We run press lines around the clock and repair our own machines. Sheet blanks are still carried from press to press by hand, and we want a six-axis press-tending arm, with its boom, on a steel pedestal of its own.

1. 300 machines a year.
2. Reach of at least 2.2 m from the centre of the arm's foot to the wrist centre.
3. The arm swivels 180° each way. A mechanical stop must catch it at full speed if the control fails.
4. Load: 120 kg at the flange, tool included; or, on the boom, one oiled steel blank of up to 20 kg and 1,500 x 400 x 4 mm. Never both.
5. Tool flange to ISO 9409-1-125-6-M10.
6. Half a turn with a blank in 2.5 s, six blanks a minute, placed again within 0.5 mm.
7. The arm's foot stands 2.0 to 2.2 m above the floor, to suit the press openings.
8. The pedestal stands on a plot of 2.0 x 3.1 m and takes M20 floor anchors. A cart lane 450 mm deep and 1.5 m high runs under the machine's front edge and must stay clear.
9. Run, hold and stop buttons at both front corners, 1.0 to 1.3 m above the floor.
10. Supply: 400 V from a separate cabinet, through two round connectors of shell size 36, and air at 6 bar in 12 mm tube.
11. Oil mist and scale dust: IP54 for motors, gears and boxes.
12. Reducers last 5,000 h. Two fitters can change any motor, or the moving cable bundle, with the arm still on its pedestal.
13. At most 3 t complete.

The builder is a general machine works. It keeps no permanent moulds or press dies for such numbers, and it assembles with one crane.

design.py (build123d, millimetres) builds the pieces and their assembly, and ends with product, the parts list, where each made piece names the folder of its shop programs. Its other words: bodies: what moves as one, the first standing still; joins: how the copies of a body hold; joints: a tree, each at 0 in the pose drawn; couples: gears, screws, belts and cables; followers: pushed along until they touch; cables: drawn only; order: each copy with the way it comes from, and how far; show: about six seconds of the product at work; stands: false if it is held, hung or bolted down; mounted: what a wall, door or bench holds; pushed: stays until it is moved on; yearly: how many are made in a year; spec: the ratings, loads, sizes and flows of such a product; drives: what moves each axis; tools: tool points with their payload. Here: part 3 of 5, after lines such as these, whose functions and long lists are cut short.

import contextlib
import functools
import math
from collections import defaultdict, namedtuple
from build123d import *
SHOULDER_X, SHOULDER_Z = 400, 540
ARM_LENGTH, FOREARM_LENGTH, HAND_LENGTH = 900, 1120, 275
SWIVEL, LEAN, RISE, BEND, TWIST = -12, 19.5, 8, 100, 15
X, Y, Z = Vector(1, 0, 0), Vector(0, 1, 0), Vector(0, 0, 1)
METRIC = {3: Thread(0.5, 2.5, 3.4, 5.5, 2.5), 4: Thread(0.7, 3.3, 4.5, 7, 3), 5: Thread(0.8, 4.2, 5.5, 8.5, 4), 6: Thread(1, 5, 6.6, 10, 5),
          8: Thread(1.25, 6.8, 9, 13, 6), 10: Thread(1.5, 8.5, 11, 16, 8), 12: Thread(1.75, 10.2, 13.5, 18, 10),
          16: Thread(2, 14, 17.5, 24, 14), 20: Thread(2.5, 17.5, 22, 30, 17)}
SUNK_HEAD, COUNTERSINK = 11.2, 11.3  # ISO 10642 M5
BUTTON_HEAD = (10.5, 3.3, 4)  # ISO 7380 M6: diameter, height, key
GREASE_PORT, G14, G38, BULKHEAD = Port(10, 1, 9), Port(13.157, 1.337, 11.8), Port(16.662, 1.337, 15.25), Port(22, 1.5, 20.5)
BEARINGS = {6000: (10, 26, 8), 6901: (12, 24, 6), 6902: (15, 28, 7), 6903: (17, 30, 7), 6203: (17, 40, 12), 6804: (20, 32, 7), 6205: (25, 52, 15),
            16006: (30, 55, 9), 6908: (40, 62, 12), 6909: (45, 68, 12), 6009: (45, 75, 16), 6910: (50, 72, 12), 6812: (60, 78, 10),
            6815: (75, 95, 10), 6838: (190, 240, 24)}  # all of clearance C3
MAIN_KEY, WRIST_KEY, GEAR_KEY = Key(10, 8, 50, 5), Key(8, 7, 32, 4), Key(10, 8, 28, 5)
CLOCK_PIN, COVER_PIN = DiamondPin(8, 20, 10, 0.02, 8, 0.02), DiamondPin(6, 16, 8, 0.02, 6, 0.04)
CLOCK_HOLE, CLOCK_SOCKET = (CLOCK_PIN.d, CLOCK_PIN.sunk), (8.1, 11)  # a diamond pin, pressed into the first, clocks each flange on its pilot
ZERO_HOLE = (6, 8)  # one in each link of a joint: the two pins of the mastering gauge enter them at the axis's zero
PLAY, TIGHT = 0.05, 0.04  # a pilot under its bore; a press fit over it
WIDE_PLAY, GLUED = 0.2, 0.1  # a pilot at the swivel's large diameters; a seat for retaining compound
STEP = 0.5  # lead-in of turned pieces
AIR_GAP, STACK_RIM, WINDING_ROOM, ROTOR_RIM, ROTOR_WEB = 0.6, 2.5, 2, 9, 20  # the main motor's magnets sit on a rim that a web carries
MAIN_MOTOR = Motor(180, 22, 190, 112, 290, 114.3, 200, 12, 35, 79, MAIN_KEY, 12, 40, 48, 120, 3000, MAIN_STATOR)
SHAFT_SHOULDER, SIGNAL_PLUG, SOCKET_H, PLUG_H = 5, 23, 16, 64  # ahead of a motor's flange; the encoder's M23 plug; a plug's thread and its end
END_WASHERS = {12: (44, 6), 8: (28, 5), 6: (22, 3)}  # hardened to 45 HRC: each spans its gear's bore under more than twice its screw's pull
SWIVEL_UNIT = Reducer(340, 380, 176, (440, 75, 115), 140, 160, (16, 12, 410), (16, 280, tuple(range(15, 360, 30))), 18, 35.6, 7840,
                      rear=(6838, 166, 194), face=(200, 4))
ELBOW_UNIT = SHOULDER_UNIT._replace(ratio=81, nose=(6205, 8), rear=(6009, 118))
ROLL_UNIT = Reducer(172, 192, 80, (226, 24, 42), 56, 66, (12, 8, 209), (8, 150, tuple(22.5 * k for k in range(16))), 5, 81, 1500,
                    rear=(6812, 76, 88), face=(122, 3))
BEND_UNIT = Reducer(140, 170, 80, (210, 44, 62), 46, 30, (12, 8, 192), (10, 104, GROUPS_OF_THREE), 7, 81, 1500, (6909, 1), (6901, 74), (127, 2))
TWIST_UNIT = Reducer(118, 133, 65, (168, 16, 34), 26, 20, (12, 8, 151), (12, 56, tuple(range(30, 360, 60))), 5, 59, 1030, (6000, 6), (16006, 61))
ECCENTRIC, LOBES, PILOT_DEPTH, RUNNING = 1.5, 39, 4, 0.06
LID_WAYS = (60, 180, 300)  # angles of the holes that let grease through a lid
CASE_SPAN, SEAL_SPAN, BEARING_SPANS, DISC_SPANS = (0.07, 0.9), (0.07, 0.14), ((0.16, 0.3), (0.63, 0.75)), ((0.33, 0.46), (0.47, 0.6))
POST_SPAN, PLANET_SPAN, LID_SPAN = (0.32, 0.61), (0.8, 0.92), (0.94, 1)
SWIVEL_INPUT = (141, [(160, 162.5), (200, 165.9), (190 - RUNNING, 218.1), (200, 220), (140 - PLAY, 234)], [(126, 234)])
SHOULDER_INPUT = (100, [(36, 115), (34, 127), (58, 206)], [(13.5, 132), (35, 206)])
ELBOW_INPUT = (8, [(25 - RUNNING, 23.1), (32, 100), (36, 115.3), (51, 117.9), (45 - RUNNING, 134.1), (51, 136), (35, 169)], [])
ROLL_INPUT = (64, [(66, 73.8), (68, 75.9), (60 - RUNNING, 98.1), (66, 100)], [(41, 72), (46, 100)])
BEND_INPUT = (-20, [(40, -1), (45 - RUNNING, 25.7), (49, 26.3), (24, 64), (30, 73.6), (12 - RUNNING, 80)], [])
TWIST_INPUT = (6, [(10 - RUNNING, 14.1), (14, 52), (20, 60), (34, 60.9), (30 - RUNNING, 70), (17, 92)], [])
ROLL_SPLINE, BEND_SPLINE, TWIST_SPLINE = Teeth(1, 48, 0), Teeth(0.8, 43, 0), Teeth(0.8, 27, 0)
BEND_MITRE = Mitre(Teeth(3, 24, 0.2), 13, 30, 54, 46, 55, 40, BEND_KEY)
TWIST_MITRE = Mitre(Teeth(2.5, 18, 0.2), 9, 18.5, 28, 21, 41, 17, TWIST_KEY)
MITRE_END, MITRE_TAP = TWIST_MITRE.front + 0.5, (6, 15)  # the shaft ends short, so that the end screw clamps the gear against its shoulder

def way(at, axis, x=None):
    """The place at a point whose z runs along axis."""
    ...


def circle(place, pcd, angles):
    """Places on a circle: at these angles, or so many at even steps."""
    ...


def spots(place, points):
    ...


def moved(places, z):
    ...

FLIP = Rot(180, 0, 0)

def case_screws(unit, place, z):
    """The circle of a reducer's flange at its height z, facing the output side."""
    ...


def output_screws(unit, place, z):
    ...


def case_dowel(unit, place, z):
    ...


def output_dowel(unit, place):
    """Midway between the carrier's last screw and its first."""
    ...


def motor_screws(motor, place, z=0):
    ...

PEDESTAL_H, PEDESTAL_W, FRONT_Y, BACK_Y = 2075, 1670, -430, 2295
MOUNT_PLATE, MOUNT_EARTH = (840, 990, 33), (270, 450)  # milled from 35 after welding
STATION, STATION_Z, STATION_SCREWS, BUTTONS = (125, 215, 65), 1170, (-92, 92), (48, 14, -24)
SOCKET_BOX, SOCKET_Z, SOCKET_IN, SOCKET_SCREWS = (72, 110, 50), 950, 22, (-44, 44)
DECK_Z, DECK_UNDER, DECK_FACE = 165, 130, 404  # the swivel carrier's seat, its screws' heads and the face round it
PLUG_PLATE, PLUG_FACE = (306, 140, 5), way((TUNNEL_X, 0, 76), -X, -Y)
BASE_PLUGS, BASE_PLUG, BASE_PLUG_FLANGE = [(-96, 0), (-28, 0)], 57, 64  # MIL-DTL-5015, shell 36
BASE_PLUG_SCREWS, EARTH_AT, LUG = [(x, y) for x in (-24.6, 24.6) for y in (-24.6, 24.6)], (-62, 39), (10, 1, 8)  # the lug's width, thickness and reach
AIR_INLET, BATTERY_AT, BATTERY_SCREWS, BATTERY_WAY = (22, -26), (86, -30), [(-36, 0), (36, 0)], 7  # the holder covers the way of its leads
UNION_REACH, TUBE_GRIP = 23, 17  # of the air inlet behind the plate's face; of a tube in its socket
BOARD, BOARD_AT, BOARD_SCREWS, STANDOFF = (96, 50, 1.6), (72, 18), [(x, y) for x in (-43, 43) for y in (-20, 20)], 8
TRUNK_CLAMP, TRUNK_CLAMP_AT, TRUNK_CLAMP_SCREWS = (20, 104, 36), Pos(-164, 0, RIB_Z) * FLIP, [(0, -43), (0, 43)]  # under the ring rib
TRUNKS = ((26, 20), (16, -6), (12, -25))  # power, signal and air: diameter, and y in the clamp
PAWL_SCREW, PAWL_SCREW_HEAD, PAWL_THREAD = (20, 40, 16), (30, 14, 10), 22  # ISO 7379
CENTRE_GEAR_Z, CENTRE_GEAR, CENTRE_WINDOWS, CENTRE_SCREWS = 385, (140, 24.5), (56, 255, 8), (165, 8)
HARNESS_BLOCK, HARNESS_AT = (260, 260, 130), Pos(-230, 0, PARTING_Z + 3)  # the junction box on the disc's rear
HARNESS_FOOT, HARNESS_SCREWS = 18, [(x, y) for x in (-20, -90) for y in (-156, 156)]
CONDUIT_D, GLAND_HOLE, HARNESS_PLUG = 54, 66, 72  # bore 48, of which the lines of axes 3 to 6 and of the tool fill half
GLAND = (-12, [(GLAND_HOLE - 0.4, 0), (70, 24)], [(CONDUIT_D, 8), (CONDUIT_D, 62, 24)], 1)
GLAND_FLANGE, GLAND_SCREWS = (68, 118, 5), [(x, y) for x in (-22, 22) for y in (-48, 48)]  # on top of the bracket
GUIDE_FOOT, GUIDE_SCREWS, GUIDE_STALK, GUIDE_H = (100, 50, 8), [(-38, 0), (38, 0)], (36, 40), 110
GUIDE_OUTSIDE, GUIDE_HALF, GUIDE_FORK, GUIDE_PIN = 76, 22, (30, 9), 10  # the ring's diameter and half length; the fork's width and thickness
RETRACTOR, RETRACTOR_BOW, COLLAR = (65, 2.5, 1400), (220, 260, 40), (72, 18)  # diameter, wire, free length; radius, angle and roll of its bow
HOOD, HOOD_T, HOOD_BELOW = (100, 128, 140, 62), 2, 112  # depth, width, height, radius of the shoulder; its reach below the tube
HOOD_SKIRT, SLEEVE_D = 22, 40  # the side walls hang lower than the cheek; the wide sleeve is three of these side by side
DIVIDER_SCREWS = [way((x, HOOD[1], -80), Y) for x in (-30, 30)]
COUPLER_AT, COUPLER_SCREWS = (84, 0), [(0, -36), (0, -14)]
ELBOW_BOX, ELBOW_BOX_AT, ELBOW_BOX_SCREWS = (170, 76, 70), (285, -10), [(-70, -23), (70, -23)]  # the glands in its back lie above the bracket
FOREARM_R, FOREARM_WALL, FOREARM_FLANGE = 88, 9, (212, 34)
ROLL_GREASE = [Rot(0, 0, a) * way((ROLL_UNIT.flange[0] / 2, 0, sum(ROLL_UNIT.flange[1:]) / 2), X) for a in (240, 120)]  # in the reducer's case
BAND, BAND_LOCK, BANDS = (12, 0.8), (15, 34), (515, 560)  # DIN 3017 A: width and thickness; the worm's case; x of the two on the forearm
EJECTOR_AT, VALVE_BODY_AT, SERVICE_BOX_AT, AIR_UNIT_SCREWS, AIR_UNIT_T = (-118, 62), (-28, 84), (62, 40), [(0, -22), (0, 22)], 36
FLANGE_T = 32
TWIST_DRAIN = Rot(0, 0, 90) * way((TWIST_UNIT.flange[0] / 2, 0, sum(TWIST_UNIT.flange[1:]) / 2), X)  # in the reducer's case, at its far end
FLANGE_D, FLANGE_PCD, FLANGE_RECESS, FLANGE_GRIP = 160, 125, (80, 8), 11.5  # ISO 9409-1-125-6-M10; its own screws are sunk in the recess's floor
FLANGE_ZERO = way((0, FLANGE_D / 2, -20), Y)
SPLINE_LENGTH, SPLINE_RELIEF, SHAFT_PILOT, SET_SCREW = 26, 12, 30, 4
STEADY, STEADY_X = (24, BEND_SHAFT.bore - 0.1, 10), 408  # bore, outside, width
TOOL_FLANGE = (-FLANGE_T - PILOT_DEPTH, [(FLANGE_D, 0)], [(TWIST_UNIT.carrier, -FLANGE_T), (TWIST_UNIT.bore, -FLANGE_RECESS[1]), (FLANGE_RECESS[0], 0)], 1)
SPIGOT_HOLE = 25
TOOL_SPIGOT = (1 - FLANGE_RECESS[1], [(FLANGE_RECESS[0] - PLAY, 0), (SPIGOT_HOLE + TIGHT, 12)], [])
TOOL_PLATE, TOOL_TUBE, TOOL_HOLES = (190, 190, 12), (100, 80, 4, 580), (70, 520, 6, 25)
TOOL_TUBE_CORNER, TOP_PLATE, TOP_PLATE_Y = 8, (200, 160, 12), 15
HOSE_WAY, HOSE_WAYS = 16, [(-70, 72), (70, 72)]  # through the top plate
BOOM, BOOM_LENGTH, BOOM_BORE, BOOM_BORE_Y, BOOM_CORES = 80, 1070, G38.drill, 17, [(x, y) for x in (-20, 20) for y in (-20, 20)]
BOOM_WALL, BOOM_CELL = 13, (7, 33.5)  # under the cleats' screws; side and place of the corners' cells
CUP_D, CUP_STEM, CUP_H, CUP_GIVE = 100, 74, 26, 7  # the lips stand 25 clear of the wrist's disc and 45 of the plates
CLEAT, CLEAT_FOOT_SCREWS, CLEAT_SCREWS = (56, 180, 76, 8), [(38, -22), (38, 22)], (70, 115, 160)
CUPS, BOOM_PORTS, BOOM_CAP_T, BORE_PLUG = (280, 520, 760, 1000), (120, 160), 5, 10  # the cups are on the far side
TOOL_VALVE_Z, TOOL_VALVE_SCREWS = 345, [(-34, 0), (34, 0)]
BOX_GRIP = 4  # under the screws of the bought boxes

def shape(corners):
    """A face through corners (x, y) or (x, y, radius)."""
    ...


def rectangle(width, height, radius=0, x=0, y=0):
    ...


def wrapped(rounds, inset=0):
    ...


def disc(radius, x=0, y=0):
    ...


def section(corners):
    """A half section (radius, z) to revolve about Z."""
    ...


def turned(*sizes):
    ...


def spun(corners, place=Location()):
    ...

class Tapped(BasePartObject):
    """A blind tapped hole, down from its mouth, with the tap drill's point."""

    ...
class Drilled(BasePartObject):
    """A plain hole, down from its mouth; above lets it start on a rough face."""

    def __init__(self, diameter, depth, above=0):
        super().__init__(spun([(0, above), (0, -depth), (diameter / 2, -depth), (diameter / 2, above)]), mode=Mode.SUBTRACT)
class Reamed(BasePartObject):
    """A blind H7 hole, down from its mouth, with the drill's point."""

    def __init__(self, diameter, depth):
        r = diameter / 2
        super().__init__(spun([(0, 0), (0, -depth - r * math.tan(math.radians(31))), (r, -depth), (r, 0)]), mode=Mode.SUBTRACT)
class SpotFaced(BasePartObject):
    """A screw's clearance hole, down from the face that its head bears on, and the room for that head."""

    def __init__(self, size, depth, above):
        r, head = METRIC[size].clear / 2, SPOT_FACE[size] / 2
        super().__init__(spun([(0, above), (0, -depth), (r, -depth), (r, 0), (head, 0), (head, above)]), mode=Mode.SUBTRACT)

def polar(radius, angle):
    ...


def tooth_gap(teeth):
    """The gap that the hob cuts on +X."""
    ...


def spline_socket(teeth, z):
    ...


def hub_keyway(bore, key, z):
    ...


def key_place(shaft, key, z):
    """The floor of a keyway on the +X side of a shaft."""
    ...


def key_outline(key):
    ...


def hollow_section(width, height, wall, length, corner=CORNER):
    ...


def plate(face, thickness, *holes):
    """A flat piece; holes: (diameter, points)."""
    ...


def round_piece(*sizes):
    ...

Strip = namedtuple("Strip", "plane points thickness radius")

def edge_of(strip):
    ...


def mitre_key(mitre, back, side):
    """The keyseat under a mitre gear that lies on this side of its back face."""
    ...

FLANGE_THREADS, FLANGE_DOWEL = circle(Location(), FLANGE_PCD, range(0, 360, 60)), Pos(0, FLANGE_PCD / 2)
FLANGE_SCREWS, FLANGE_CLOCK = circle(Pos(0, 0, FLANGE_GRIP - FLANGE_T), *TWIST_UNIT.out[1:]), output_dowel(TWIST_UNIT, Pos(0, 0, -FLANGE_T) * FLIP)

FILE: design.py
def make_tool_flange():
    with BuildPart() as flange:
        revolve(turned(*TOOL_FLANGE))
        with Locations(*FLANGE_THREADS):
            Drilled(10, -TOOL_FLANGE[0])
        with Locations(FLANGE_DOWEL):
            Drilled(10, 10)
        with Locations(*FLANGE_SCREWS):
            SpotFaced(TWIST_UNIT.out[0], FLANGE_GRIP, FLANGE_T - FLANGE_GRIP)
        with Locations(FLANGE_CLOCK):
            Reamed(*CLOCK_HOLE)
        with Locations(FLANGE_ZERO):
            Reamed(*ZERO_HOLE)
    return flange.part


# ================================================================ tool
CLEATS = [Rot(0, 0, a) * Pos(BOOM / 2, 0) for a in (0, 180)]


def make_tool_plate():
    return plate(rectangle(*TOOL_PLATE[:2], 15), TOOL_PLATE[2], (METRIC[10].clear, FLANGE_THREADS), (10, [FLANGE_DOWEL]), (SPIGOT_HOLE, [(0, 0)]))


def make_tool_spigot():
    return round_piece(*TOOL_SPIGOT)


TOOL_TUBE_HOLES = [way((s * TOOL_TUBE[0] / 2, 0, TOOL_HOLES[0] + k * (TOOL_HOLES[1] - TOOL_HOLES[0]) / (TOOL_HOLES[2] - 1)), s * X)
                   for s in (1, -1) for k in range(TOOL_HOLES[2])]
TOOL_VALVE_AT = way((0, -TOOL_TUBE[1] / 2, TOOL_VALVE_Z), -Y)


def make_tool_tube():
    with BuildPart() as tube:
        add(hollow_section(*TOOL_TUBE, TOOL_TUBE_CORNER))
        with Locations(*TOOL_TUBE_HOLES):
            Drilled(TOOL_HOLES[3], TOOL_TUBE[2])
        with Locations(*spots(TOOL_VALVE_AT, TOOL_VALVE_SCREWS)):
            Drilled(4, TOOL_TUBE[2])
    return tube.part


def make_top_plate():
    return plate(rectangle(*TOP_PLATE[:2], 10, 0, TOP_PLATE_Y), TOP_PLATE[2], (HOSE_WAY, HOSE_WAYS),
                 (8, [p for cleat in CLEATS for p in spots(cleat, CLEAT_FOOT_SCREWS)]))


def boom_outline():
    """An 80 x 80 structural section with two 8 mm T-slots a side."""
    slot = [(-4, 0), (-4, -4), (-8, -4), (-8, -7), (-4, -12), (4, -12), (8, -7), (8, -4), (4, -4), (4, 0)]
    side = [(-BOOM / 2 + 3, 0), *[(x + u, v) for x in (-20, 20) for u, v in slot], (BOOM / 2 - 3, 0)]
    return [tuple((Rot(0, 0, -90 * k) * Pos(x, y + BOOM / 2)).position)[:2] for k in range(4) for x, y in side]


def boom_cells():
    """The section's hollows: a cross in the middle, less the boss of the vacuum bore, and one in each corner."""
    inner, (side, at) = BOOM / 2 - BOOM_WALL, BOOM_CELL
    half = [(9, 3 - BOOM / 2), (9, -inner - 4), (13, -inner), (13, -13), (inner, -13), (inner, 13), (11, 13), (6, 6)]
    corners = [(-1, -1), (1, -1), (1, 1), (-1, 1)]
    return [half + [(-x, y) for x, y in half[::-1]], *([(a * at + u * side / 2, b * at + v * side / 2) for u, v in corners] for a, b in corners)]


BOOM_SCREWS = [cleat * way((0, 0, z), X) for cleat in CLEATS for z in CLEAT_SCREWS]
CUP_PLACES = [way((0, BOOM / 2, z), Y) for z in CUPS]
BOOM_ENDS = [Pos(0, BOOM_BORE_Y) * FLIP, Pos(0, BOOM_BORE_Y, BOOM_LENGTH)]
BOOM_INLETS = [way((0, BOOM / 2, z), Y) for z in BOOM_PORTS]  # vacuum and blow-off


def make_boom():
    with BuildPart() as boom:
        extrude(shape(boom_outline()) - [shape(cell) for cell in boom_cells()], BOOM_LENGTH)
        with Locations(*spots(Pos(0, 0, BOOM_LENGTH), BOOM_CORES)):
            Drilled(METRIC[8].drill, BOOM_LENGTH)
            Drilled(8, 20)
        with Locations(BOOM_ENDS[1]):
            Drilled(BOOM_BORE, BOOM_LENGTH)  # leads the vacuum to the cups
        with Locations(*BOOM_ENDS):
            Drilled(G38.d, BORE_PLUG + 4)
        with Locations(*BOOM_SCREWS):
            Drilled(8, BOOM_WALL)
        with Locations(*CUP_PLACES, *BOOM_INLETS):
            Drilled(G14.d, 12)
            Drilled(G14.drill, BOOM / 2 - BOOM_BORE_Y)
    return boom.part


def make_boom_cap():
    return plate(rectangle(BOOM, BOOM, 4), BOOM_CAP_T, (METRIC[8].clear, BOOM_CORES))


def cleat_strip():
    foot, height, _, t = CLEAT
    return Strip(Plane.XZ, [(foot, t / 2), (t / 2, t / 2), (t / 2, height)], t, 10)


def make_cleat():
    *_, width, t = CLEAT
    with BuildPart() as cleat:
        extrude(edge_of(cleat_strip()), width / 2, both=True)
        with Locations(*CLEAT_FOOT_SCREWS):
            Drilled(METRIC[8].clear, 0, t)
        with Locations(*[way((t, 0, z), X) for z in CLEAT_SCREWS]):
            Drilled(METRIC[8].clear, t)
    return cleat.part


# ================================================================ standard parts
def hexagon(across):
    return shape([tuple(polar(across / math.sqrt(3), k * math.pi / 3))[:2] for k in range(6)])


def ring(bore, outside, z0, z1):
    with BuildPart() as part:
        revolve(section([(bore / 2, z0), (outside / 2, z0), (outside / 2, z1), (bore / 2, z1)]))
    return part.part


def make_screw(size, length):
    r, head, lead = size / 2, METRIC[size].head / 2, min(0.6, size / 10)
    with BuildPart() as screw:
        revolve(section([(0, -length), (r - lead, -length), (r, lead - length), (r, 0), (head, 0), (head, 0.9 * size), (0.88 * head, size), (0, size)]))
        extrude(hexagon(METRIC[size].key).moved(Pos(0, 0, 0.45 * size)), size, mode=Mode.SUBTRACT)
    return screw.part


def make_sunk_screw(size, length):
    r, head = size / 2, SUNK_HEAD / 2
    with BuildPart() as screw:
        revolve(section([(0, -length), (r - STEP, -length), (r, STEP - length), (r, r - head), (head, 0), (0, 0)]))
        extrude(hexagon(3), -2, mode=Mode.SUBTRACT)
    return screw.part


def make_button_screw(size, length):
    r, (d, height, key) = size / 2, BUTTON_HEAD
    with BuildPart() as screw:
        revolve(section([(0, -length), (r - STEP, -length), (r, STEP - length), (r, 0), (d / 2, 0), (d / 2, 0.4 * height, 1.5), (0.22 * d, height), (0, height)]))
        extrude(hexagon(key).moved(Pos(0, 0, height)), -2.1, mode=Mode.SUBTRACT)
    return screw.part


def make_set_screw(length):
    r = SET_SCREW / 2
    with BuildPart() as screw:
        revolve(section([(0, -length), (r - 0.45, -length), (r, 0.48 - length), (r, 0), (0, 0)]))
        extrude(hexagon(2), -2.3, mode=Mode.SUBTRACT)
    return screw.part


def make_dowel(d, length):
    r, lead = d / 2, d / 10
    with BuildPart() as dowel:
        revolve(section([(0, 0), (r - lead, 0), (r, lead), (r, length - lead), (r - lead, length), (0, length)]))
    return dowel.part


def make_diamond_pin(d, length, sunk, tight, head, play):
    """Relieved along x, toward the round pin or the pilot, so that the pitch of the two holes may be out."""
    r, shank = head / 2, sunk - 1
    with BuildPart() as pin:
        add(round_piece(0, [(d + tight, shank), (head - play, length)], [], d / 10))
        extrude((disc(2 * r) - shape([(0.7 * r, 0), (0, 1.5 * r), (-0.7 * r, 0), (0, -1.5 * r)])).moved(Pos(0, 0, shank)), length, mode=Mode.SUBTRACT)
    return pin.part


def make_shoulder_screw():
    (d, length, size), (head, height, key) = PAWL_SCREW, PAWL_SCREW_HEAD
    with BuildPart() as screw:
        revolve(turned(-PAWL_THREAD, [(size, 0), (d - PLAY, length), (head, length + height)], []))
        extrude(hexagon(key).moved(Pos(0, 0, length + height)), -height / 2, mode=Mode.SUBTRACT)
    return screw.part


def make_circlip(clip):
    """As it sits in its groove."""
    side = math.copysign(1, clip.d - clip.groove)
    eyes = clip.groove + side * (clip.lug + 0.5)
    turn = math.degrees((clip.lug + 5) / eyes)
    with BuildPart() as circlip:
        add(ring(*sorted((clip.groove, clip.groove + 2 * side * clip.width)), 0, clip.t))
        extrude(rectangle(clip.d, clip.lug + 3, 0, clip.d / 2), clip.t, mode=Mode.SUBTRACT)
        with Locations(*circle(Location(), eyes, (-turn, turn))):
            add(ring(0, clip.lug - 0.5, 0, clip.t))
            Drilled(2.5, 0, clip.t)
    return circlip.part


def make_key(key):
    return plate(key_outline(key), key.h)


def make_end_washer(size):
    diameter, thickness = END_WASHERS[size]
    return plate(disc(diameter / 2), thickness, (METRIC[size].clear, [(0, 0)]))


def make_end_washer_m12():
    return make_end_washer(12)


def make_end_washer_m8():
    return make_end_washer(8)


def make_end_washer_m6():
    return make_end_washer(6)


def make_steady_ring():
    """Slit, so that it springs into its groove."""
    bore, outside, width = STEADY
    with BuildPart() as steady:
        revolve(turned(0, [(outside, width)], [(bore, width)]))
        extrude(rectangle(outside, 1.5, 0, outside / 2), width, mode=Mode.SUBTRACT)
    return steady.part


def balls(bore, outside, width, play=0):
    return Solid.make_torus((bore + outside) / 4, (outside - bore) / 7 + play, Plane.XY.offset(width / 2))


def inner_ring(bore, outside, width):
    with BuildPart() as part:
        add(ring(bore, bore + 0.32 * (outside - bore), 0, width))
        if bore > 30:
            add(balls(bore, outside, width, RUNNING / 2), mode=Mode.SUBTRACT)
    return part.part


def outer_ring(bore, outside, width):
    """With the balls and their seals."""
    a, b, r = (bore + 0.32 * (outside - bore) + RUNNING) / 2, (outside - 0.32 * (outside - bore)) / 2, outside / 2
    with BuildPart() as part:
        revolve(section([(a, 0.3), (b, 0.3), (b, 0), (r, 0), (r, width), (b, width), (b, width - 0.3), (a, width - 0.3)]))
        if bore > 30:
            add(balls(bore, outside, width))
    return part.part


def lip_seal(shaft, outside, width):
    """DIN 3760 A; its open side looks along +z."""
    r, h = shaft / 2, (outside - shaft) / 2
    corners = [(0.93, 0), (1, 0.1), (1, 0.9), (0.93, 1), (0.76, 1), (0.72, 0.28), (0.32, 0.28), (0.36, 0.88), (0.23, 0.95), (0, 0.72), (0.2, 0.28), (0.22, 0)]
    with BuildPart() as seal:
        revolve(section([(r + a * h, b * width) for a, b in corners]))
    return seal.part


def cord(pilot):
    return 4 if pilot > 250 else 3 if pilot == MAIN_MOTOR.pilot else 2


def o_ring(pilot, z):
    """The ring in a pilot's groove, squeezed by a quarter."""
    with BuildPart() as seal:
        revolve(disc(cord(pilot) / 2, pilot / 2 - cord(pilot) / 4, z).moved(Plane.XZ.location))
    return seal.part


def o_ring_groove(pilot, z):
    return ring(pilot - 1.5 * cord(pilot), pilot + 1, z - 0.7 * cord(pilot), z + 0.7 * cord(pilot))


def face_ring(unit):
    """The ring in the groove of a carrier's face, squeezed by a quarter."""
    diameter, thick = unit.face
    with BuildPart() as seal:
        revolve(disc(thick / 2, diameter / 2, thick / 4).moved(Plane.XZ.location))
    return seal.part


def face_groove(unit):
    diameter, thick = unit.face
    return ring(diameter - 1.4 * thick, diameter + 1.4 * thick, 0, 0.75 * thick)


def make_grease_nipple():
    with BuildPart() as nipple:
        revolve(section([(1.2, -5.5), (5, -5.5), (5, 0), (3, 0), (3, 3), (2.5, 4.4), (2.5, 5.8),
                         (3.2, 6.8), (3.2, 7.9), (1.6, 10.5), (0, 10.5), (0, 3), (1.2, 3)]))
        extrude(hexagon(11) - disc(2), 3)
    return nipple.part


def make_screw_plug():
    with BuildPart() as plug:
        revolve(section([(0, -8), (5, -8), (5, 0), (7, 0), (7, 3), (0, 3)]))
        extrude(hexagon(5).moved(Pos(0, 0, -2)), 5, mode=Mode.SUBTRACT)
    return plug.part


def make_air_fitting(port, tube):
    """Push-in; the tube goes in from +z."""
    with BuildPart() as fitting:
        revolve(turned(-7, [(port.d, 0), (tube + 7, 18), (tube + 4, 21)], [(tube - 2, 4), (tube, 21)]))
        extrude(hexagon(tube + 9) - disc(tube / 2 + 1), 7)
    return fitting.part


def make_bulkhead_union():
    """Push-in at both ends."""
    tube = TRUNKS[2][0]
    with BuildPart() as union:
        revolve(turned(-UNION_REACH, [(tube + 4, 3 - UNION_REACH), (BULKHEAD.d, 0), (tube + 7, 18), (tube + 4, 21)],
                       [(tube, TUBE_GRIP - UNION_REACH), (tube - 2, 21 - TUBE_GRIP), (tube, 21)]))
        extrude(hexagon(24) - disc(tube / 2 + 1), 7)
    return union.part


def make_standoff():
    with BuildPart() as standoff:
        extrude(hexagon(5.5), STANDOFF)
        extrude(disc(1.5), -6)
        with Locations((0, 0, STANDOFF)):
            Drilled(3, 6)
    return standoff.part


def make_cup_fitting():
    """The cup's stem. Its flow valve shuts when the cup is uncovered; the ball and seat aren't drawn"""
    with BuildPart() as fitting:
        revolve(turned(-CUP_STEM - 11, [(40, -CUP_STEM - 8), (20, -CUP_STEM), (56, 5 - CUP_STEM), (20, 0), (G14.d, 11)], [(6, 11)]))
        extrude(hexagon(24) - disc(4), -10)
    return fitting.part


def make_cup():
    """Flat: the blank is drawn onto a ribbed pad inside the lip, so that the cup doesn't tip. The ribs aren't drawn"""
    r, pad = CUP_D / 2, CUP_GIVE - CUP_H
    corners = [(10, 0), (28, 0), (0.8 * r, pad + 5), (r, 1.5 - CUP_H), (r, -CUP_H), (r - 2, -CUP_H), (0.76 * r, pad), (22, pad), (22, -8), (10, -8)]
    with BuildPart() as cup:
        revolve(section([(x, z - CUP_STEM) for x, z in corners]))
    return cup.part


def make_bore_plug():
    with BuildPart() as plug:
        revolve(turned(-BORE_PLUG, [(G38.d, 0)], [], 1))
        extrude(hexagon(8), -5, mode=Mode.SUBTRACT)
    return plug.part

def make_conduit_gland():
    """One of two halves, with a flared mouth. The ribs that lie in the conduit's corrugations aren't drawn"""
    length, width, thickness = GLAND_FLANGE
    with BuildPart() as half:
        revolve(turned(*GLAND))
        extrude(rectangle(length, width, 8) - disc(GLAND_HOLE / 2 - 1), thickness)
        with Locations(*GLAND_SCREWS):
            Drilled(METRIC[6].clear, 0, thickness)
        split(bisect_by=Plane((0, 0.1, 0), z_dir=Y))
    return half.part


def make_conduit_guide():
    """The foot, with the pin that the fork turns on."""
    (length, width, thickness), (d, height) = GUIDE_FOOT, GUIDE_STALK
    with BuildPart() as guide:
        extrude(rectangle(length, width, 10), thickness)
        revolve(turned(0, [(d, height), (d / 2 - 0.1, height + 8), (d / 2 + 6, height + 11)], []))
        with Locations(*GUIDE_SCREWS):
            Drilled(METRIC[8].clear, 0, thickness)
    return guide.part


def make_guide_fork():
    (width, t), (d, height), gap = GUIDE_FORK, GUIDE_STALK, GUIDE_OUTSIDE / 2 + 0.1
    cheek = shape([(-width / 2, height + 0.1), (width / 2, height + 0.1), (width / 2, GUIDE_H + width / 2, 14), (-width / 2, GUIDE_H + width / 2, 14)])
    with BuildPart() as fork:
        extrude(cheek.moved(Plane.XZ.location), gap + t, both=True)
        extrude(rectangle(2 * gap, GUIDE_H, 12, 0, height + 12 + GUIDE_H / 2).moved(Plane.YZ.location), width, both=True, mode=Mode.SUBTRACT)
        add([ring(0, d / 2, height, height + 8), ring(0, d / 2 + 7, height + 7.9, height + 13)], mode=Mode.SUBTRACT)
        with Locations(way((0, gap + t, GUIDE_H), Y)):
            Drilled(GUIDE_PIN, 2 * (gap + t))
    return fork.part


def make_guide_ring(bore):
    """It opens, to let the conduit out; its hinge and catch, and the ribs of the gripping one, aren't drawn"""
    with BuildPart() as eye:
        revolve(turned(-GUIDE_HALF, [(GUIDE_OUTSIDE, GUIDE_HALF)], [(bore, GUIDE_HALF)], 1))
        for side in (Y, -Y):
            with Locations(way(side * GUIDE_OUTSIDE / 2, side)):
                add(ring(0, GUIDE_PIN - 0.1, -2, GUIDE_FORK[1]))
    return eye.part


def bow(angle):
    """A place along the retractor, whose z runs along the conduit."""
    return Pos(RETRACTOR_BOW[0], 0) * Rot(0, angle, 0) * Pos(-RETRACTOR_BOW[0], 0)


def make_retractor():
    """As it lies on the conduit; its coils aren't drawn"""
    (d, wire, _), (radius, angle, _) = RETRACTOR, RETRACTOR_BOW
    with BuildPart() as spring:
        revolve(disc(d / 2) - disc(d / 2 - wire), Axis((radius, 0, 0), Y), angle)
    return spring.part


def make_retractor_collar():
    """Two ribbed halves that lock round the conduit, drawn as one"""
    return round_piece(0, [COLLAR], [(CONDUIT_D, COLLAR[1])], 1)


def make_hose_band():
    (width, thickness), (d, length) = BAND, BAND_LOCK
    worm = way((FOREARM_R + thickness / 2 + d / 2, -length / 2, 0), Y)
    with BuildPart() as band:
        extrude(rectangle(d / 2, 0.6 * length, 0, FOREARM_R + d / 4).moved(Pos(0, 0, -width / 2 - 1)), width + 2)
        add(ring(2 * FOREARM_R, 2 * (FOREARM_R + thickness), -width / 2, width / 2))
        add(spun([(0, 0), (d / 2, 0, 2), (d / 2, length, 2), (0, length)], worm))
        extrude(hexagon(7).moved(worm), -6)
    return band.part


def make_trunk_clamp():
    """A split block with rubber inserts, drawn as one"""
    length, width, height = TRUNK_CLAMP
    with BuildPart() as clamp:
        extrude(rectangle(length, width, 3), height)
        for d, y in TRUNKS:
            with Locations(way((length / 2, -y, height / 2), X)):
                Drilled(d, length)
        with Locations(*TRUNK_CLAMP_SCREWS):
            Drilled(METRIC[6].clear, 0, height)
    return clamp.part


def make_earth_lug():
    width, t, reach = LUG
    with BuildPart() as lug:
        extrude(wrapped([(0, 0, width / 2), (-reach, 0, 3.5)]) - disc(2.65), t)
        with Locations((-reach, 0)):
            add(ring(0, 6, t, 12))
    return lug.part


BEND_MITRE_SCREW = way((0, BEND_MITRE.bore / 2, BEND_MITRE.back - 7), Y)


def make_mitre(mitre):
    """A stock mitre gear with its keyway; the cones' apex is its origin."""
    m, r = mitre.teeth.module, mitre.teeth.module * mitre.teeth.count / 2
    toe, lift, heel = 1 - mitre.width / (r * math.sqrt(2)), m / math.sqrt(2), r + 2 * m
    gap = tooth_gap(mitre.teeth._replace(count=mitre.teeth.count * math.sqrt(2))).moved(Plane((0, 0, 2 * r), X - Z, X + Z).location)
    cutter = Solid.make_loft([scale(gap, f, about=(0, 0, 0)).face().outer_wire() for f in (toe - 0.1, 1.1)], True)
    bore = mitre.bore / 2
    with BuildPart() as gear:
        revolve(section([(bore, mitre.front), (2 * toe * r - mitre.front, mitre.front),
                         (toe * (r + lift), toe * (r - lift)), (r + lift, r - lift), (2 * r - heel, heel),
                         (mitre.hub / 2, heel), (mitre.hub / 2, mitre.back - 1), (mitre.collar / 2, mitre.back - 1),
                         (mitre.collar / 2, mitre.back), (bore, mitre.back)]))
        with PolarLocations(0, mitre.teeth.count):
            add(cutter, mode=Mode.SUBTRACT)
        extrude(hub_keyway(mitre.bore, mitre.key, 0), mitre.back, mode=Mode.SUBTRACT)
        if mitre is BEND_MITRE:
            with Locations(BEND_MITRE_SCREW):
                Drilled(SET_SCREW, 1, 8)
    return gear.part


# ================================================================ servo motors: z runs from the flange to the encoder, the shaft to -z
def motor_sockets(motor):
    """The faces that the power socket and the encoder's stand on."""
    if motor is MAIN_MOTOR:
        return way((motor.square / 2 + 24, -45, motor.body - 45), -Y), way((0, -motor.cap / 2, motor.length - 36), -Y)
    return way((motor.square / 2 + 8, 0, motor.body - 25), X), way((motor.cap / 2, 0, motor.length - 25), X)


def motor_bearings(motor):
    """Bore, outside, and the spans of the rotor's two bearings."""
    width = min(motor.flange - 4, 14)
    return motor.shaft + 6, 2 * motor.shaft + 6, ((motor.flange - 2 - width, motor.flange - 2), (motor.body - 2 - width, motor.body - 2))


def pilot_depth(motor):
    return 3 * cord(motor.pilot) - 0.5


def motor_key(motor):
    return key_place(motor.shaft, motor.key, motor.key.length / 2 + 4 - motor.reach)


def motor_frame(motor):
    half, corner, (_, seat, spans) = motor.square / 2 - 2, motor.pcd / 2 - 0.7 * METRIC[motor.screw].head - 1, motor_bearings(motor)
    power, stator = motor_sockets(motor)[0], motor.stator
    with BuildPart() as frame:
        extrude(rectangle(2 * half, 2 * half), motor.body)
        extrude(rectangle(2 * corner, 2 * corner).moved(Rot(0, 0, 45)), motor.body, mode=Mode.INTERSECT)
        extrude(rectangle(motor.square, motor.square, motor.square / 15), motor.flange)
        add(ring(0.72 * motor.pilot, motor.pilot - PLAY, -pilot_depth(motor), 0))
        add(o_ring_groove(motor.pilot, -pilot_depth(motor) / 2), mode=Mode.SUBTRACT)
        if motor is MAIN_MOTOR:  # terminal box, rating plate, and the groove in the flange for the coils' ends
            extrude(rectangle(50, 90, 8, half + 23).moved(Pos(0, 0, motor.body - 90)), 88)
            extrude(rectangle(66, 62, 3).moved(way((0, half, 70), Y)), 1.5)
            add(ring(stator.bore, stator.outside, stator.start - stator.winding - WINDING_ROOM, motor.flange), mode=Mode.SUBTRACT)
        else:
            extrude(rectangle(36, 36, 4).moved(power), -12)
        add(spun([(0, 0), (motor.plug / 2, 0), (motor.plug / 2, SOCKET_H), (0, SOCKET_H)], power))
        add(ring(0, stator.outside, motor.flange, motor.body - 18), mode=Mode.SUBTRACT)
        add([ring(0, seat + RUNNING, spans[0][0] - 0.05, spans[1][1] + 0.05), ring(0, seat - 8, 0, motor.body)], mode=Mode.SUBTRACT)
        with Locations(*motor_screws(motor, Location())):
            Drilled(METRIC[motor.screw].clear, 0, motor.flange)
    return frame.part


def motor_cap(motor):
    r, signal = motor.cap / 2, motor_sockets(motor)[1]
    with BuildPart() as cap:
        revolve(section([(r - 4, motor.body), (r + 2, motor.body), (r + 2, motor.body + 8), (r, motor.body + 8), (r, motor.length, 8),
                         (0, motor.length), (0, motor.length - 4), (r - 4, motor.length - 4, 4)]))
        add(spun([(0, -3), (SIGNAL_PLUG / 2, -3), (SIGNAL_PLUG / 2, SOCKET_H), (0, SOCKET_H)], signal))
    return cap.part


def motor_stator(motor):
    outside, bore, start, end, winding = motor.stator
    inner, outer = bore / 2 + STACK_RIM, outside / 2 - STACK_RIM
    with BuildPart() as stator:  # the stack and its end windings
        add(ring(bore, outside, start, end))
        revolve(section([(inner, start - winding, 4), (outer, start - winding, 4), (outer, end + winding, 4), (inner, end + winding, 4)]))
    return stator.part


def motor_rotor(motor):
    journal, _, spans = motor_bearings(motor)
    _, bore, start, end, _ = motor.stator
    hub, magnets = journal + 5, bore - 2 * AIR_GAP
    runs = [(motor.shaft, -SHAFT_SHOULDER), (journal - RUNNING, spans[0][1] + 0.05), (hub, start), (magnets, end),
            (hub, spans[1][0] - 0.05), (journal - RUNNING, motor.body), (12, motor.body + 30)]
    with BuildPart() as rotor:
        revolve(turned(-motor.reach, runs, []))
        if motor is MAIN_MOTOR:  # hollow on both sides of the web
            depth = (end - start - ROTOR_WEB) / 2
            add([ring(hub, magnets - 2 * ROTOR_RIM, z, z + depth) for z in (start, end - depth)], mode=Mode.SUBTRACT)
        extrude(key_outline(motor.key).moved(motor_key(motor)), motor.key.h, mode=Mode.SUBTRACT)
        with Locations(Pos(0, 0, -motor.reach) * FLIP):
            Tapped(motor.end_screw, 30)
    return rotor.part


def motor_bearing(motor):
    bore, outside, (front, _) = motor_bearings(motor)
    return ring(bore, outside, 0, front[1] - front[0])


def motor_brake(motor):
    """Spring-applied: magnet, armature and lining."""
    bore, r, z0, z1 = motor.shaft / 2 + 6, motor.stator.outside / 2, 0.72 * motor.body, motor.body - 18
    with BuildPart() as brake:
        revolve(section([(bore, z0), (r - 6, z0), (r - 6, z0 + 4), (r - 16, z0 + 4), (r - 16, z0 + 8), (r, z0 + 8), (r, z1), (bore, z1)]))
    return brake.part


def motor_encoder(motor):
    return round_piece(motor.body, [(motor.cap - 10, motor.body + 5), (motor.cap - 24, motor.body + 42)], [(24, motor.body + 4), (12.4, motor.body + 32)])


def make_plug(thread):
    """A round plug with a coupling nut; the cable leaves along +z."""
    return round_piece(3, [(thread + 6, 24), (thread + 2, 48), (thread + 2, 0.75 * thread, 56), (0.75 * thread, PLUG_H)], [(thread, SOCKET_H)], 1)


# ================================================================ cycloidal reducers
def span(unit, parts):
    return [unit.length * part for part in parts]


def crank_circle(unit):
    return (unit.carrier / 2 - unit.race - 2 + unit.sun / 2) / 2


def crank_places(unit, place=Location()):
    return [place * Pos(*tuple(polar(crank_circle(unit), k * 2 * math.pi / 3))) for k in range(3)]


def crank_pin(unit):
    return round(0.085 * unit.carrier)


def posts(unit, room=0):
    """The three posts that join the carrier's halves through the discs."""
    inner, outer, half = unit.bore / 2 + 6 - room, unit.carrier / 2 - unit.race + room, math.radians(28) + room / (unit.carrier / 3)
    return [shape([tuple(polar(r, a + k * 2 * math.pi / 3 + math.pi / 3))[:2]
                   for r, a in ((inner, -half), *((outer - 1, half * n / 2) for n in range(-2, 3)), (inner, half))]) for k in range(3)]


def pilot_play(unit):
    return WIDE_PLAY if unit is SWIVEL_UNIT else PLAY


def seal_z(unit):
    """Where the case's pilot has its O-ring."""
    return unit.flange[1] - 8 if unit is BEND_UNIT else unit.flange[2] + 8


def case_ports(unit):
    return {ROLL_UNIT: ROLL_GREASE, TWIST_UNIT: [TWIST_DRAIN]}.get(unit, [])


def reducer_case(unit):
    """The pin ring with its flange, and the lid with the hub of the input's bearings."""
    (z0, z1), (d, f0, f1), (lid, end), r = span(unit, CASE_SPAN), unit.flange, span(unit, LID_SPAN), unit.carrier / 2
    body, step = (unit.body - pilot_play(unit)) / 2, r - unit.race / 2
    with BuildPart() as case:
        revolve(section([(r, z0), (body, z0), (body, f0), (d / 2, f0), (d / 2, f1), (body, f1), (body, z1 - 1), (body - 1, z1), (r, z1)]))
        if unit.rear:
            _, seat, width = BEARINGS[unit.rear[0]]
            revolve(section([(step, z1 - 3), (r + 1.5, z1 - 3), (r + 1.5, z1), (step + 4, z1 + 1), (step + 4, end), (seat / 2, end), (seat / 2, lid), (step, lid)]))
            add(ring(seat, seat + 8, unit.rear[1], unit.rear[-1] + width))
        if unit in (SWIVEL_UNIT, ELBOW_UNIT, TWIST_UNIT):
            with Locations(*circle(Pos(0, 0, end), seat / 2 + 4 + step, LID_WAYS)):
                Drilled(round((step - seat / 2) / 2), end - lid)
        with Locations(case_dowel(unit, Location(), f0) if unit is BEND_UNIT else case_dowel(unit, Location(), f1) * FLIP):
            Drilled(*CLOCK_SOCKET)
        for port in case_ports(unit):
            with Locations(port):
                Drilled(GREASE_PORT.d, 10)
                Drilled(5, d / 2 - r + 1)
        add(o_ring_groove(unit.body, seal_z(unit)), mode=Mode.SUBTRACT)
        with Locations(*case_screws(unit, Location(), f0)):
            Drilled(METRIC[unit.case[1]].clear, f1 - f0)
        if unit is BEND_UNIT:  # windows for the carrier's screws
            window = shape([tuple(polar(radius, math.radians(a)))[:2] for radius, a in ((20, 35), *((step - 1, a) for a in range(15, 106, 15)), (20, 85))])
            extrude([window.moved(Rot(0, 0, a) * Pos(0, 0, lid)) for a in (0, 120, 240)], end - lid, mode=Mode.SUBTRACT)
    return case.part


def output_depth(unit):
    return round(min(2 * unit.out[0], 0.26 * unit.length))


def reducer_carrier(unit):
    (p0, p1), r, face, back = span(unit, POST_SPAN), (unit.carrier - pilot_play(unit)) / 2, span(unit,
            CASE_SPAN)[0] - 0.1, span(unit, BEARING_SPANS[1])[1] + 0.05
    race, bore, end = (unit.carrier - RUNNING) / 2 - unit.race, unit.bore / 2, span(unit, PLANET_SPAN)[0] - 0.5
    with BuildPart() as carrier:
        revolve(section([(bore, 0), (r - 0.5, 0), (r, 0.5), (r, face), (race, face), (race, p0), (bore, p0)]))
        revolve(section([(bore + 2, p1), (race, p1), (race, back), (race + 2, back), (race + 2, end), (bore + 2, end)]))
        extrude([post.moved(Pos(0, 0, p0)) for post in posts(unit)], p1 - p0)
        with Locations(*crank_places(unit, Pos(0, 0, end))):
            Drilled(crank_pin(unit), end - 0.2 * unit.length)
        if unit is BEND_UNIT:
            with Locations(*circle(Pos(0, 0, end), *unit.out[1:])):
                Drilled(METRIC[10].clear, end)
        else:
            with Locations(*output_screws(unit, Location(), 0)):
                Drilled(unit.out[0], output_depth(unit))
        with Locations(output_dowel(unit, Location()) * FLIP):
            Drilled(*CLOCK_SOCKET)
        if unit.nose:
            _, seat, width = BEARINGS[unit.nose[0]]
            Drilled(seat, 0, unit.nose[1] + width)
        if unit.face:
            add(face_groove(unit), mode=Mode.SUBTRACT)
        else:  # a cap shuts its bore
            extrude(disc(bore), 4)
    return carrier.part


def reducer_disc(unit, side):
    """One of the two lobed discs, which orbit opposite each other."""
    (z0, z1), r = span(unit, DISC_SPANS[side < 0]), unit.carrier / 2 - ECCENTRIC - 0.2
    with BuildPart() as lobed:
        with BuildSketch(Plane.XY.offset(z0)):
            with Locations((side * ECCENTRIC, 0)):
                Circle(r)
                with PolarLocations(r + r / 22 - min(2 * ECCENTRIC, unit.race / 5), LOBES):
                    Circle(r / 22, mode=Mode.SUBTRACT)
                Circle(unit.bore / 2 + 3.2, mode=Mode.SUBTRACT)
                with Locations(*crank_places(unit)):
                    Circle(crank_pin(unit) / 2 + ECCENTRIC + 1, mode=Mode.SUBTRACT)
            add(posts(unit, 0.3), mode=Mode.SUBTRACT)
        extrude(amount=z1 - z0)
    return lobed.part


def reducer_crank(unit):
    """A crankshaft with its two eccentrics and its planet wheel."""
    with BuildPart() as crank:
        add(ring(0, crank_pin(unit), 0.2 * unit.length, span(unit, PLANET_SPAN)[0]))
        add(ring(0, 2 * crank_circle(unit) - unit.sun - 0.6, *span(unit, PLANET_SPAN)))
        for side, parts in zip((1, -1), DISC_SPANS):
            with Locations((side * ECCENTRIC, 0)):
                add(ring(0, crank_pin(unit) + 2 * ECCENTRIC + 2, *span(unit, parts)))
    return crank.part


def reducer_bearing(unit):
    z0, z1 = span(unit, BEARING_SPANS[0])
    return ring(unit.carrier - 2 * unit.race, unit.carrier, 0, min(z1 - z0, 0.12 * unit.length))


def input_bearing(number):
    bore, outside, width = BEARINGS[number]
    return ring(bore, outside, 0, width)


def reducer_seal(unit):
    """As moulded: the carrier widens its lip."""
    z0, z1 = span(unit, SEAL_SPAN)
    return lip_seal(unit.carrier - 2.25 * unit.race, unit.carrier, z1 - z0)


ELBOW_INPUT_KEY = key_place(35, GEAR_KEY, 153)
BEND_INPUT_KEY, TWIST_INPUT_KEY = mitre_key(BEND_MITRE, BEND_INPUT[1][0][1], -1), mitre_key(TWIST_MITRE, TWIST_INPUT[1][-2][1], 1)
ELBOW_INPUT_END, TWIST_INPUT_END = (Pos(0, 0, sizes[1][-1][1]) for sizes in (ELBOW_INPUT, TWIST_INPUT))
CENTRE_GEAR_SEAT = Pos(0, 0, CENTRE_GEAR_Z - DECK_Z)


def keyed_input(sizes, key, place):
    with BuildPart() as shaft:
        revolve(turned(*sizes, 0.3))
        extrude(key_outline(key).moved(place), key.h, mode=Mode.SUBTRACT)
        if sizes is ELBOW_INPUT:
            with Locations(ELBOW_INPUT_END):
                Tapped(12, 30)
        if sizes is TWIST_INPUT:
            with Locations(TWIST_INPUT_END):
                Tapped(*MITRE_TAP)
    return shaft.part


def make_swivel_input():
    with BuildPart() as hub:
        revolve(turned(*SWIVEL_INPUT))
        with Locations(*circle(CENTRE_GEAR_SEAT, *CENTRE_SCREWS)):
            Tapped(10, 20)
    return hub.part


def make_shoulder_input():
    (_, floor), (bore, end) = SHOULDER_INPUT[2]
    with BuildPart() as socket:
        revolve(turned(*SHOULDER_INPUT))
        extrude(hub_keyway(bore, MAIN_KEY, floor), end - floor, mode=Mode.SUBTRACT)
    return socket.part


def make_roll_input():
    (_, floor), (_, end) = ROLL_INPUT[2]
    with BuildPart() as socket:
        revolve(turned(*ROLL_INPUT, 0.3))
        extrude(spline_socket(ROLL_SPLINE, floor), end - floor, dir=Z, mode=Mode.SUBTRACT)
    return socket.part


# ================================================================ electric and pneumatic units: they stand on z = 0
def housing(width, height, depth, radius):
    with BuildPart() as box:
        extrude(rectangle(width, height, radius), depth)
        fillet(box.edges().group_by(Axis.Z)[-1], min(radius / 2, 4))
    return box.part


def make_station():
    depth = STATION[2]
    with BuildPart() as box:
        add(housing(*STATION, 10))
        extrude(rectangle(72, 132, 5, 0, BUTTONS[1]).moved(Pos(0, 0, depth)), 8)
        extrude(rectangle(46, 112, 3, 0, BUTTONS[1] - 2).moved(Pos(0, 0, depth - 2)), 10, mode=Mode.SUBTRACT)
        with Locations(*[(0, y, BOX_GRIP) for y in STATION_SCREWS]):
            SpotFaced(5, BOX_GRIP, depth)
    return box.part


def make_button():
    return housing(40, 30, 9, 3)


def make_socket_box():
    depth = SOCKET_BOX[2]
    with BuildPart() as box:
        add(housing(*SOCKET_BOX, 8))
        add(ring(36, 44, depth, depth + 3))
        with Locations((0, 0, depth)):
            Drilled(36, 22)
        with Locations(*[(x, y, BOX_GRIP) for x in (-SOCKET_IN, SOCKET_IN) for y in SOCKET_SCREWS]):
            SpotFaced(5, BOX_GRIP, depth)
    return box.part


def junction_box(size, *glands):
    """Its lid is on top, free of all lines; glands: (end, diameter)."""
    with BuildPart() as box:
        add(housing(*size, 6))
        extrude((rectangle(*size[:2], 6) - rectangle(size[0] - 2, size[1] - 2, 5)).moved(Pos(0, 0, 0.8 * size[2])), 1, mode=Mode.SUBTRACT)  # the lid's seam
        for place, d in glands:
            add(gland(place, d))
    return box.part


def gland(place, d):
    return spun([(0, -SOCKET_H - 1), (d / 2, -SOCKET_H - 1), (d / 2, 0, 1), (0, 0)], place)


def glands(face, *entries):
    """entries: (x, y, diameter) on a face of a box."""
    return [(face * Pos(x, y, SOCKET_H), d) for x, y, d in entries]


# The turret's box has a partition between 400 V and signals. In its back: the conduit's socket and the three trunks; in its side: the leads of two motors.
HARNESS_BOX = way((0, 0, HARNESS_BLOCK[1] / 2), -X, -Y)
TRUNK_GLANDS = glands(FLIP, (85, -80, HARNESS_PLUG), (-32, -96, 50), (22, -96, 32), (-90, -96, 24))
MOTOR_GLANDS = glands(way((-HARNESS_BLOCK[0] / 2, 0, 0), -X), (100, -76, 32), (100, -28, 22), (50, -76, 32), (50, -28, 22))
# The elbow's box only parts the lines. On top: the three sleeves; in its back: four power leads and three signal leads; in its end: a signal lead and air.
SLEEVE_GLANDS = glands(way((0, ELBOW_BOX[1] / 2, 0), Y), *((x, -32, 46) for x in (-40, 8, 56)))
POWER_GLANDS = glands(FLIP, (-64, -21, 30), *((x, -24, 24) for x in (-24, 16, 56)))
SIGNAL_GLANDS = glands(FLIP, *((x, -4, 20) for x in (-4, 36, 73)))
END_GLANDS = glands(way((-ELBOW_BOX[0] / 2, 0, 0), -X), (20, -29, 20), (-15, -24, 24))
# The divider in the hood takes the conduit's plug from behind, and lets out the three sleeves and the black one below.
DIVIDER_SOCKET = glands(way((-HOOD[0] / 2, 0, 0), -X), (HOOD[1] / 2 - 4, 40, HARNESS_PLUG))
DIVIDER_GLANDS = glands(Pos(0, HOOD[1] / 2 + 1, SOCKET_H - HOOD_BELOW) * FLIP, *((8, y, SLEEVE_D + 1) for y in (42, 0, -42)), (-34, -46, 20))


def make_turret_junction_box():
    width, _, depth = HARNESS_BLOCK
    with BuildPart() as box:
        with Locations(HARNESS_BOX):
            add(junction_box(HARNESS_BLOCK, *TRUNK_GLANDS, *MOTOR_GLANDS))
        for x in {x for x, _ in HARNESS_SCREWS}:
            extrude(rectangle(HARNESS_FOOT, width + 4 * HARNESS_FOOT, 4, x), BOX_GRIP)
        with Locations(*HARNESS_SCREWS):
            Drilled(METRIC[6].clear, 0, BOX_GRIP)
    return box.part


def make_elbow_junction_box():
    with BuildPart() as box:
        add(junction_box(ELBOW_BOX, *SLEEVE_GLANDS, *POWER_GLANDS, *SIGNAL_GLANDS, *END_GLANDS))
        with Locations(*[Pos(*p) * FLIP for p in ELBOW_BOX_SCREWS]):
            Drilled(5, 12)
    return box.part


def make_divider():
    depth, width, height, radius = HOOD
    top, bottom = height - HOOD_BELOW - 1, SOCKET_H - HOOD_BELOW
    with BuildPart() as divider:
        extrude(shape([(HOOD_T + 0.2, bottom), (width, bottom), (width, top, radius), (HOOD_T + 0.2, top)]).moved(Plane.YZ.offset(-depth / 2).location), depth - HOOD_T)
        for place, d in DIVIDER_SOCKET + DIVIDER_GLANDS:
            add(gland(place, d))
        with Locations(*DIVIDER_SCREWS):
            Drilled(6, 12)
    return divider.part


def air_unit(outline, screws, *bosses):
    """A block of the air circuit; bosses: (end, diameter, length) of its coil, glands and ports."""
    with BuildPart() as unit:
        extrude(outline, AIR_UNIT_T)
        fillet(unit.edges().group_by(Axis.Z)[-1], 2)
        for place, d, length in bosses:
            add(spun([(0, -length - 4), (d / 2, -length - 4), (d / 2, 0, 1), (0, 0)], place))
        with Locations(*screws):
            Drilled(METRIC[4].clear, 0, AIR_UNIT_T)
    return unit.part


# The ends of the units' ports and leads
EJECTOR_IN, EJECTOR_OUT, EJECTOR_LEAD = way((38, 22, 12), X), way((0, 72, 18), Y), way((34, -26, 29), X)
VALVE_IN, VALVE_OUT, VALVE_COIL = way((8, -40, 12), -Y), way((-40, 0, 12), -X), way((76, 6, 18), X)
SERVICE_IN, SERVICE_AIR = way((60, 0, 18), X), way((-54, -24, 12), -X)
SERVICE_LEADS = way((-50, -4, 29), -X), way((8, 32, 18), Y), way((30, 34, 18), Y)  # to the vacuum switch, the air valve and the tool's valve
TOOL_VALVE_IN, TOOL_VALVE_OUT, TOOL_VALVE_COIL = way((24, -74, 18), -Y), way((0, 74, 18), Y), way((-24, -100, 18), -Y)
COUPLER_IN, COUPLER_OUT = way((14, -25, 24), X), way((0, -60, 18), -Y)


def make_ejector():
    return air_unit(rectangle(60, 116, 29), AIR_UNIT_SCREWS, (EJECTOR_OUT, 16, 14), (EJECTOR_IN, 14, 8), (EJECTOR_LEAD, 9, 4))


def make_air_valve():
    return air_unit(rectangle(64, 72, 4), AIR_UNIT_SCREWS, (VALVE_COIL, 32, 44), (VALVE_OUT, 14, 8), (VALVE_IN, 14, 4))


def make_service_box():
    return air_unit(rectangle(92, 60, 4), AIR_UNIT_SCREWS, (SERVICE_IN, 20, 14), (SERVICE_AIR, 11, 8), *zip(SERVICE_LEADS, (9, 9, 16), (4, 2, 4)))


def make_tool_valve():
    return air_unit(rectangle(104, 120, 6), TOOL_VALVE_SCREWS, (TOOL_VALVE_OUT, 18, 14), (TOOL_VALVE_IN, 20, 14), (TOOL_VALVE_COIL, 30, 40))


def make_air_coupler():
    return air_unit(rectangle(28, 96, 4), COUPLER_SCREWS, (COUPLER_OUT, 20, 12))


def make_base_socket():
    with BuildPart() as socket:
        extrude(rectangle(BASE_PLUG_FLANGE, BASE_PLUG_FLANGE, 6), BOX_GRIP)
        add(round_piece(-24, [(BASE_PLUG, 22)], []))
        with Locations((0, 0, 22)):
            Drilled(BASE_PLUG - 6, 14)
        with Locations(*BASE_PLUG_SCREWS):
            Drilled(METRIC[4].clear, 0, BOX_GRIP)
    return socket.part


def make_battery():
    with BuildPart() as pack:
        extrude(rectangle(84, 24, 4), BOX_GRIP)
        add(housing(58, 30, 22, 6))
        extrude(disc(BATTERY_WAY / 2 - 0.3), -PLUG_PLATE[2] - 1)  # the leads' bush
        with Locations(*BATTERY_SCREWS):
            Drilled(METRIC[4].clear, 0, BOX_GRIP)
    return pack.part


# ================================================================ the product, in the order in which it goes together
# All cap screws are of class 12.9 and tightened by torque: M8 35, M10 70, M12 120, M16 300 and M20 560 N m in iron and steel, two thirds of it in aluminium.
# Screws and set screws go in with thread locker, and the covers and sleeves of the grease rooms with liquid gasket; neither is listed
BASE = Pos(0, 0, PEDESTAL_H + MOUNT_PLATE[2]) * Rot(0, 0, -90)
TURRET = BASE * Rot(0, 0, SWIVEL)
ARM = TURRET * Pos(SHOULDER_X, 0, SHOULDER_Z) * Rot(0, LEAN, 0)
ELBOW = ARM * Pos(0, 0, ARM_LENGTH) * Rot(0, -LEAN - RISE, 0)
WRIST = ELBOW * Pos(FOREARM_LENGTH, 0, 0)
HAND = WRIST * Rot(0, -BEND, 0)
TOOL = HAND * way((HAND_LENGTH, 0, 0), X) * Rot(0, 0, TWIST)
PLACES, BODIES, STEPS = defaultdict(list), defaultdict(list), [[]]
JOINS, JOINTS, COUPLES, DRIVES = [], [], [], []


def along(place, axis=Z):
    return (place * Pos(axis)).position - place.position


def listed(vector):
    return [round(v, 4) + 0 for v in vector]


def add_copy(name, body, place):
    PLACES[name].append(place)
    BODIES[body].append(f"{name}-{len(PLACES[name])}")
    return BODIES[body][-1]


def copies(name, piece):
    return [place * piece for place in PLACES[name]]


def put(names, source, travel):
    STEPS[-1].append({"put": names, "from": listed(source), "travel": travel} if STEPS[-1] else {"put": names})


def join(how, name, *others):
    JOINS.extend([name, other, how] for other in others)


def fit(name, body, place, side=Z, travel=100, **joined):
    """One piece goes in from this side of its own; joined: weld=[...], press=[...]."""
    copy = add_copy(name, body, place)
    put([copy], along(place, side), travel)
    for how, others in joined.items():
        join(how, copy, *others)
    return copy


def fit_all(name, body, places, travel=60, **joined):
    """Small parts that go in along their z, one step for each direction."""
    steps = defaultdict(list)
    for place in places:
        steps[tuple(listed(along(place)))].append(add_copy(name, body, place))
    for source, names in steps.items():
        put(names, source, travel)
        for how, others in joined.items():
            for copy in names:
                join(how, copy, *others)


def screws(size, length, body, places):
    fit_all(f"Screw M{size}x{length}", body, places, length + 10)


def fit_sideways(name, lift, body, places, centre):
    """Small parts that come in sideways, between a flange and what stands before it."""
    for place in places:
        out = place.position - centre.position
        out -= along(place) * out.dot(along(place))
        STEPS[-1].append({"put": [add_copy(name, body, place)], "path": [listed(along(place) * lift), listed(out.normalized() * 120)]})


def ring_of_screws(size, length, body, places, centre):
    fit_sideways(f"Screw M{size}x{length}", length + 10, body, places, centre)


@contextlib.contextmanager
def group(name, source, travel):
    """What is built aside and then goes in as one."""
    STEPS.append([])
    yield
    steps = STEPS.pop()
    STEPS[-1].append({"group": name, "steps": steps})
    STEPS[-1].append({"put": ["@" + name], "from": listed(source), "travel": travel} if any("put" in step for step in STEPS[-1]) else {"put": ["@" + name]})


def hinge(name, on, place, moves=None, **more):
    JOINTS.append({"name": name, "type": "hinge", "on": on, "moves": moves or name, "at": listed(place.position), "axis": listed(along(place)), **more})

def contact(place, mate):
    """Of two gears in mesh: the directions from each toward the other, in its own frame, and +1 if they turn the same way about their z."""
    reach = [(a.inverse() * b * Pos(0, 0, 30)).position for a, b in ((place, mate), (mate, place))]
    runs = [along(a, Z.cross(r)) for a, r in zip((place, mate), reach)]
    return *(math.degrees(math.atan2(r.Y, r.X)) for r in reach), math.copysign(1, runs[0].dot(runs[1]))


def meshed(place, teeth, mate, mate_teeth):
    """The place, turned about its z until its teeth stand in the mate's gaps."""
    own, other, sense = contact(place, mate)
    return place * Rot(0, 0, own + (0.5 - sense * other * mate_teeth.count / 360) * 360 / teeth.count)


def gear_pair(follower, driver):
    """Each is (joint, copy, teeth); the joints' axes are given by their direction in JOINTS."""
    places = [PLACES[name][int(number) - 1] for name, number in (gear[1].rsplit("-", 1) for gear in (follower, driver))]
    axes = [Vector(*next(j["axis"] for j in JOINTS if j["name"] == gear[0])) for gear in (follower, driver)]
    sense = contact(*places)[2] * round(math.prod(along(place).dot(axis) for place, axis in zip(places, axes)))
    COUPLES.append({"follows": follower[0], "drive": driver[0], "ratio": sense * driver[2].count / follower[2].count, "between": [follower[1], driver[1]]})


def spline_pair(follower, driver):
    """Each is (joint, copy)."""
    COUPLES.append({"follows": follower[0], "drive": driver[0], "ratio": 1, "between": [follower[1], driver[1]]})


def bearing(number, inside, outside, place, side, shaft=None, seat=None, travel=30):
    """Both rings, pressed on the shaft or into the seat that is there; gives the two copies."""
    rings = [add_copy(f"Bearing {number} {ring}", body, place) for ring, body in (("inner", inside), ("outer", outside))]
    put(rings, along(place, side), travel)
    for copy, mate in zip(rings, (shaft, seat)):
        join("press", copy, *filter(None, [mate]))
    return rings


def reducer(name, unit, bodies, case, carrier, shaft, source, travel=160):
    """bodies, then places, of the case, the carrier and the input; gives the input and the part that it turns against."""
    still, turning, fast = bodies
    parts = [add_copy(f"{name} reducer {part}", body, place) for part, body, place in (
        ("input", fast, shaft), *(("crank", turning, p) for p in crank_places(unit, carrier)), ("carrier", turning, carrier),
                 ("front disc", turning, carrier), ("rear disc", turning, carrier),
        ("case", still, case), *(("bearing", still, case * Pos(0, 0, span(unit, s)[0])) for s in BEARING_SPANS),
                 ("seal", still, case * Pos(0, 0, span(unit, SEAL_SPAN)[0])), ("O-ring", still, case))]
    parts += [add_copy(f"{name} reducer face O-ring", turning, carrier)] if unit.face else []
    parts += [add_copy(f"{name} reducer nose bearing", turning, carrier * Pos(0, 0, z)) for z in unit.nose[1:]]
    parts += [add_copy(f"{name} reducer input bearing", still, case * Pos(0, 0, z)) for z in unit.rear[1:]]
    put(parts, source, travel)
    return [parts[0], parts[-1 if unit is BEND_UNIT else 1]]


def clock(body, holder, *places):
    """The pins that clock flanges to this piece; each place's x runs through its pilot's axis."""
    fit_all("Diamond pin 8x20", body, moved(places, -CLOCK_PIN.sunk), 30, press=[holder])


def pin_pair(pin, body, holder, face, points):
    """A round dowel, and a diamond pin that is relieved toward it."""
    first, second = spots(face * Pos(0, 0, -pin.sunk), points)
    for kind, place in (("Dowel", first), ("Diamond pin", way(second.position, along(face), first.position - second.position))):
        fit(f"{kind} {pin.d}x{pin.length}", body, place, travel=60, press=[holder])


def servo(motor, still, turning, place, rotor, between=None):
    """A motor with its key; between: the body of its bearings' cages. Gives its stator and rotor."""
    name = "Main motor" if motor is MAIN_MOTOR else "Wrist motor"
    parts = [add_copy(f"{name} {part}", body, at) for part, body, at in (
        ("stator", still, place), ("rotor", turning, rotor), *((part, still, place) for part in ("frame", "cap", "brake", "encoder", "O-ring")),
        *(("bearing", between or still, place * Pos(0, 0, z)) for z, _ in motor_bearings(motor)[2]))]
    put(parts, along(place), 120)
    fit(f"{name} key", turning, rotor * motor_key(motor), travel=20)
    return parts[:2]


def mount_motor(motor, body, place):
    screws(motor.screw, {12: 40, 6: 25}[motor.screw], body, motor_screws(motor, place, motor.flange))


def plug_in(motor, body, place):
    for name, socket in zip((f"Power plug M{motor.plug}", "Signal plug M23"), motor_sockets(motor)):
        fit(name, body, place * socket, travel=20)


def end_screw(size, body, place):
    fit(f"End washer M{size}", body, place, travel=60)
    screws(size, {12: 30, 8: 25, 6: 16}[size], body, [place * Pos(0, 0, END_WASHERS[size][1])])


def pinion(name, sizes, motor, body, rotor):
    """A pinion on its motor's shaft, held by the end screw."""
    place = rotor * FLIP * Pos(0, 0, SHAFT_SHOULDER - sizes[0])
    copy = fit(name, body, place)
    end_screw(motor.end_screw, body, place * Pos(0, 0, sizes[2][0][1]))
    return copy


def grease(body, frame, ports):
    for name, port in zip(("Grease nipple", "Screw plug"), ports):
        fit(name, body, frame * port, travel=12)
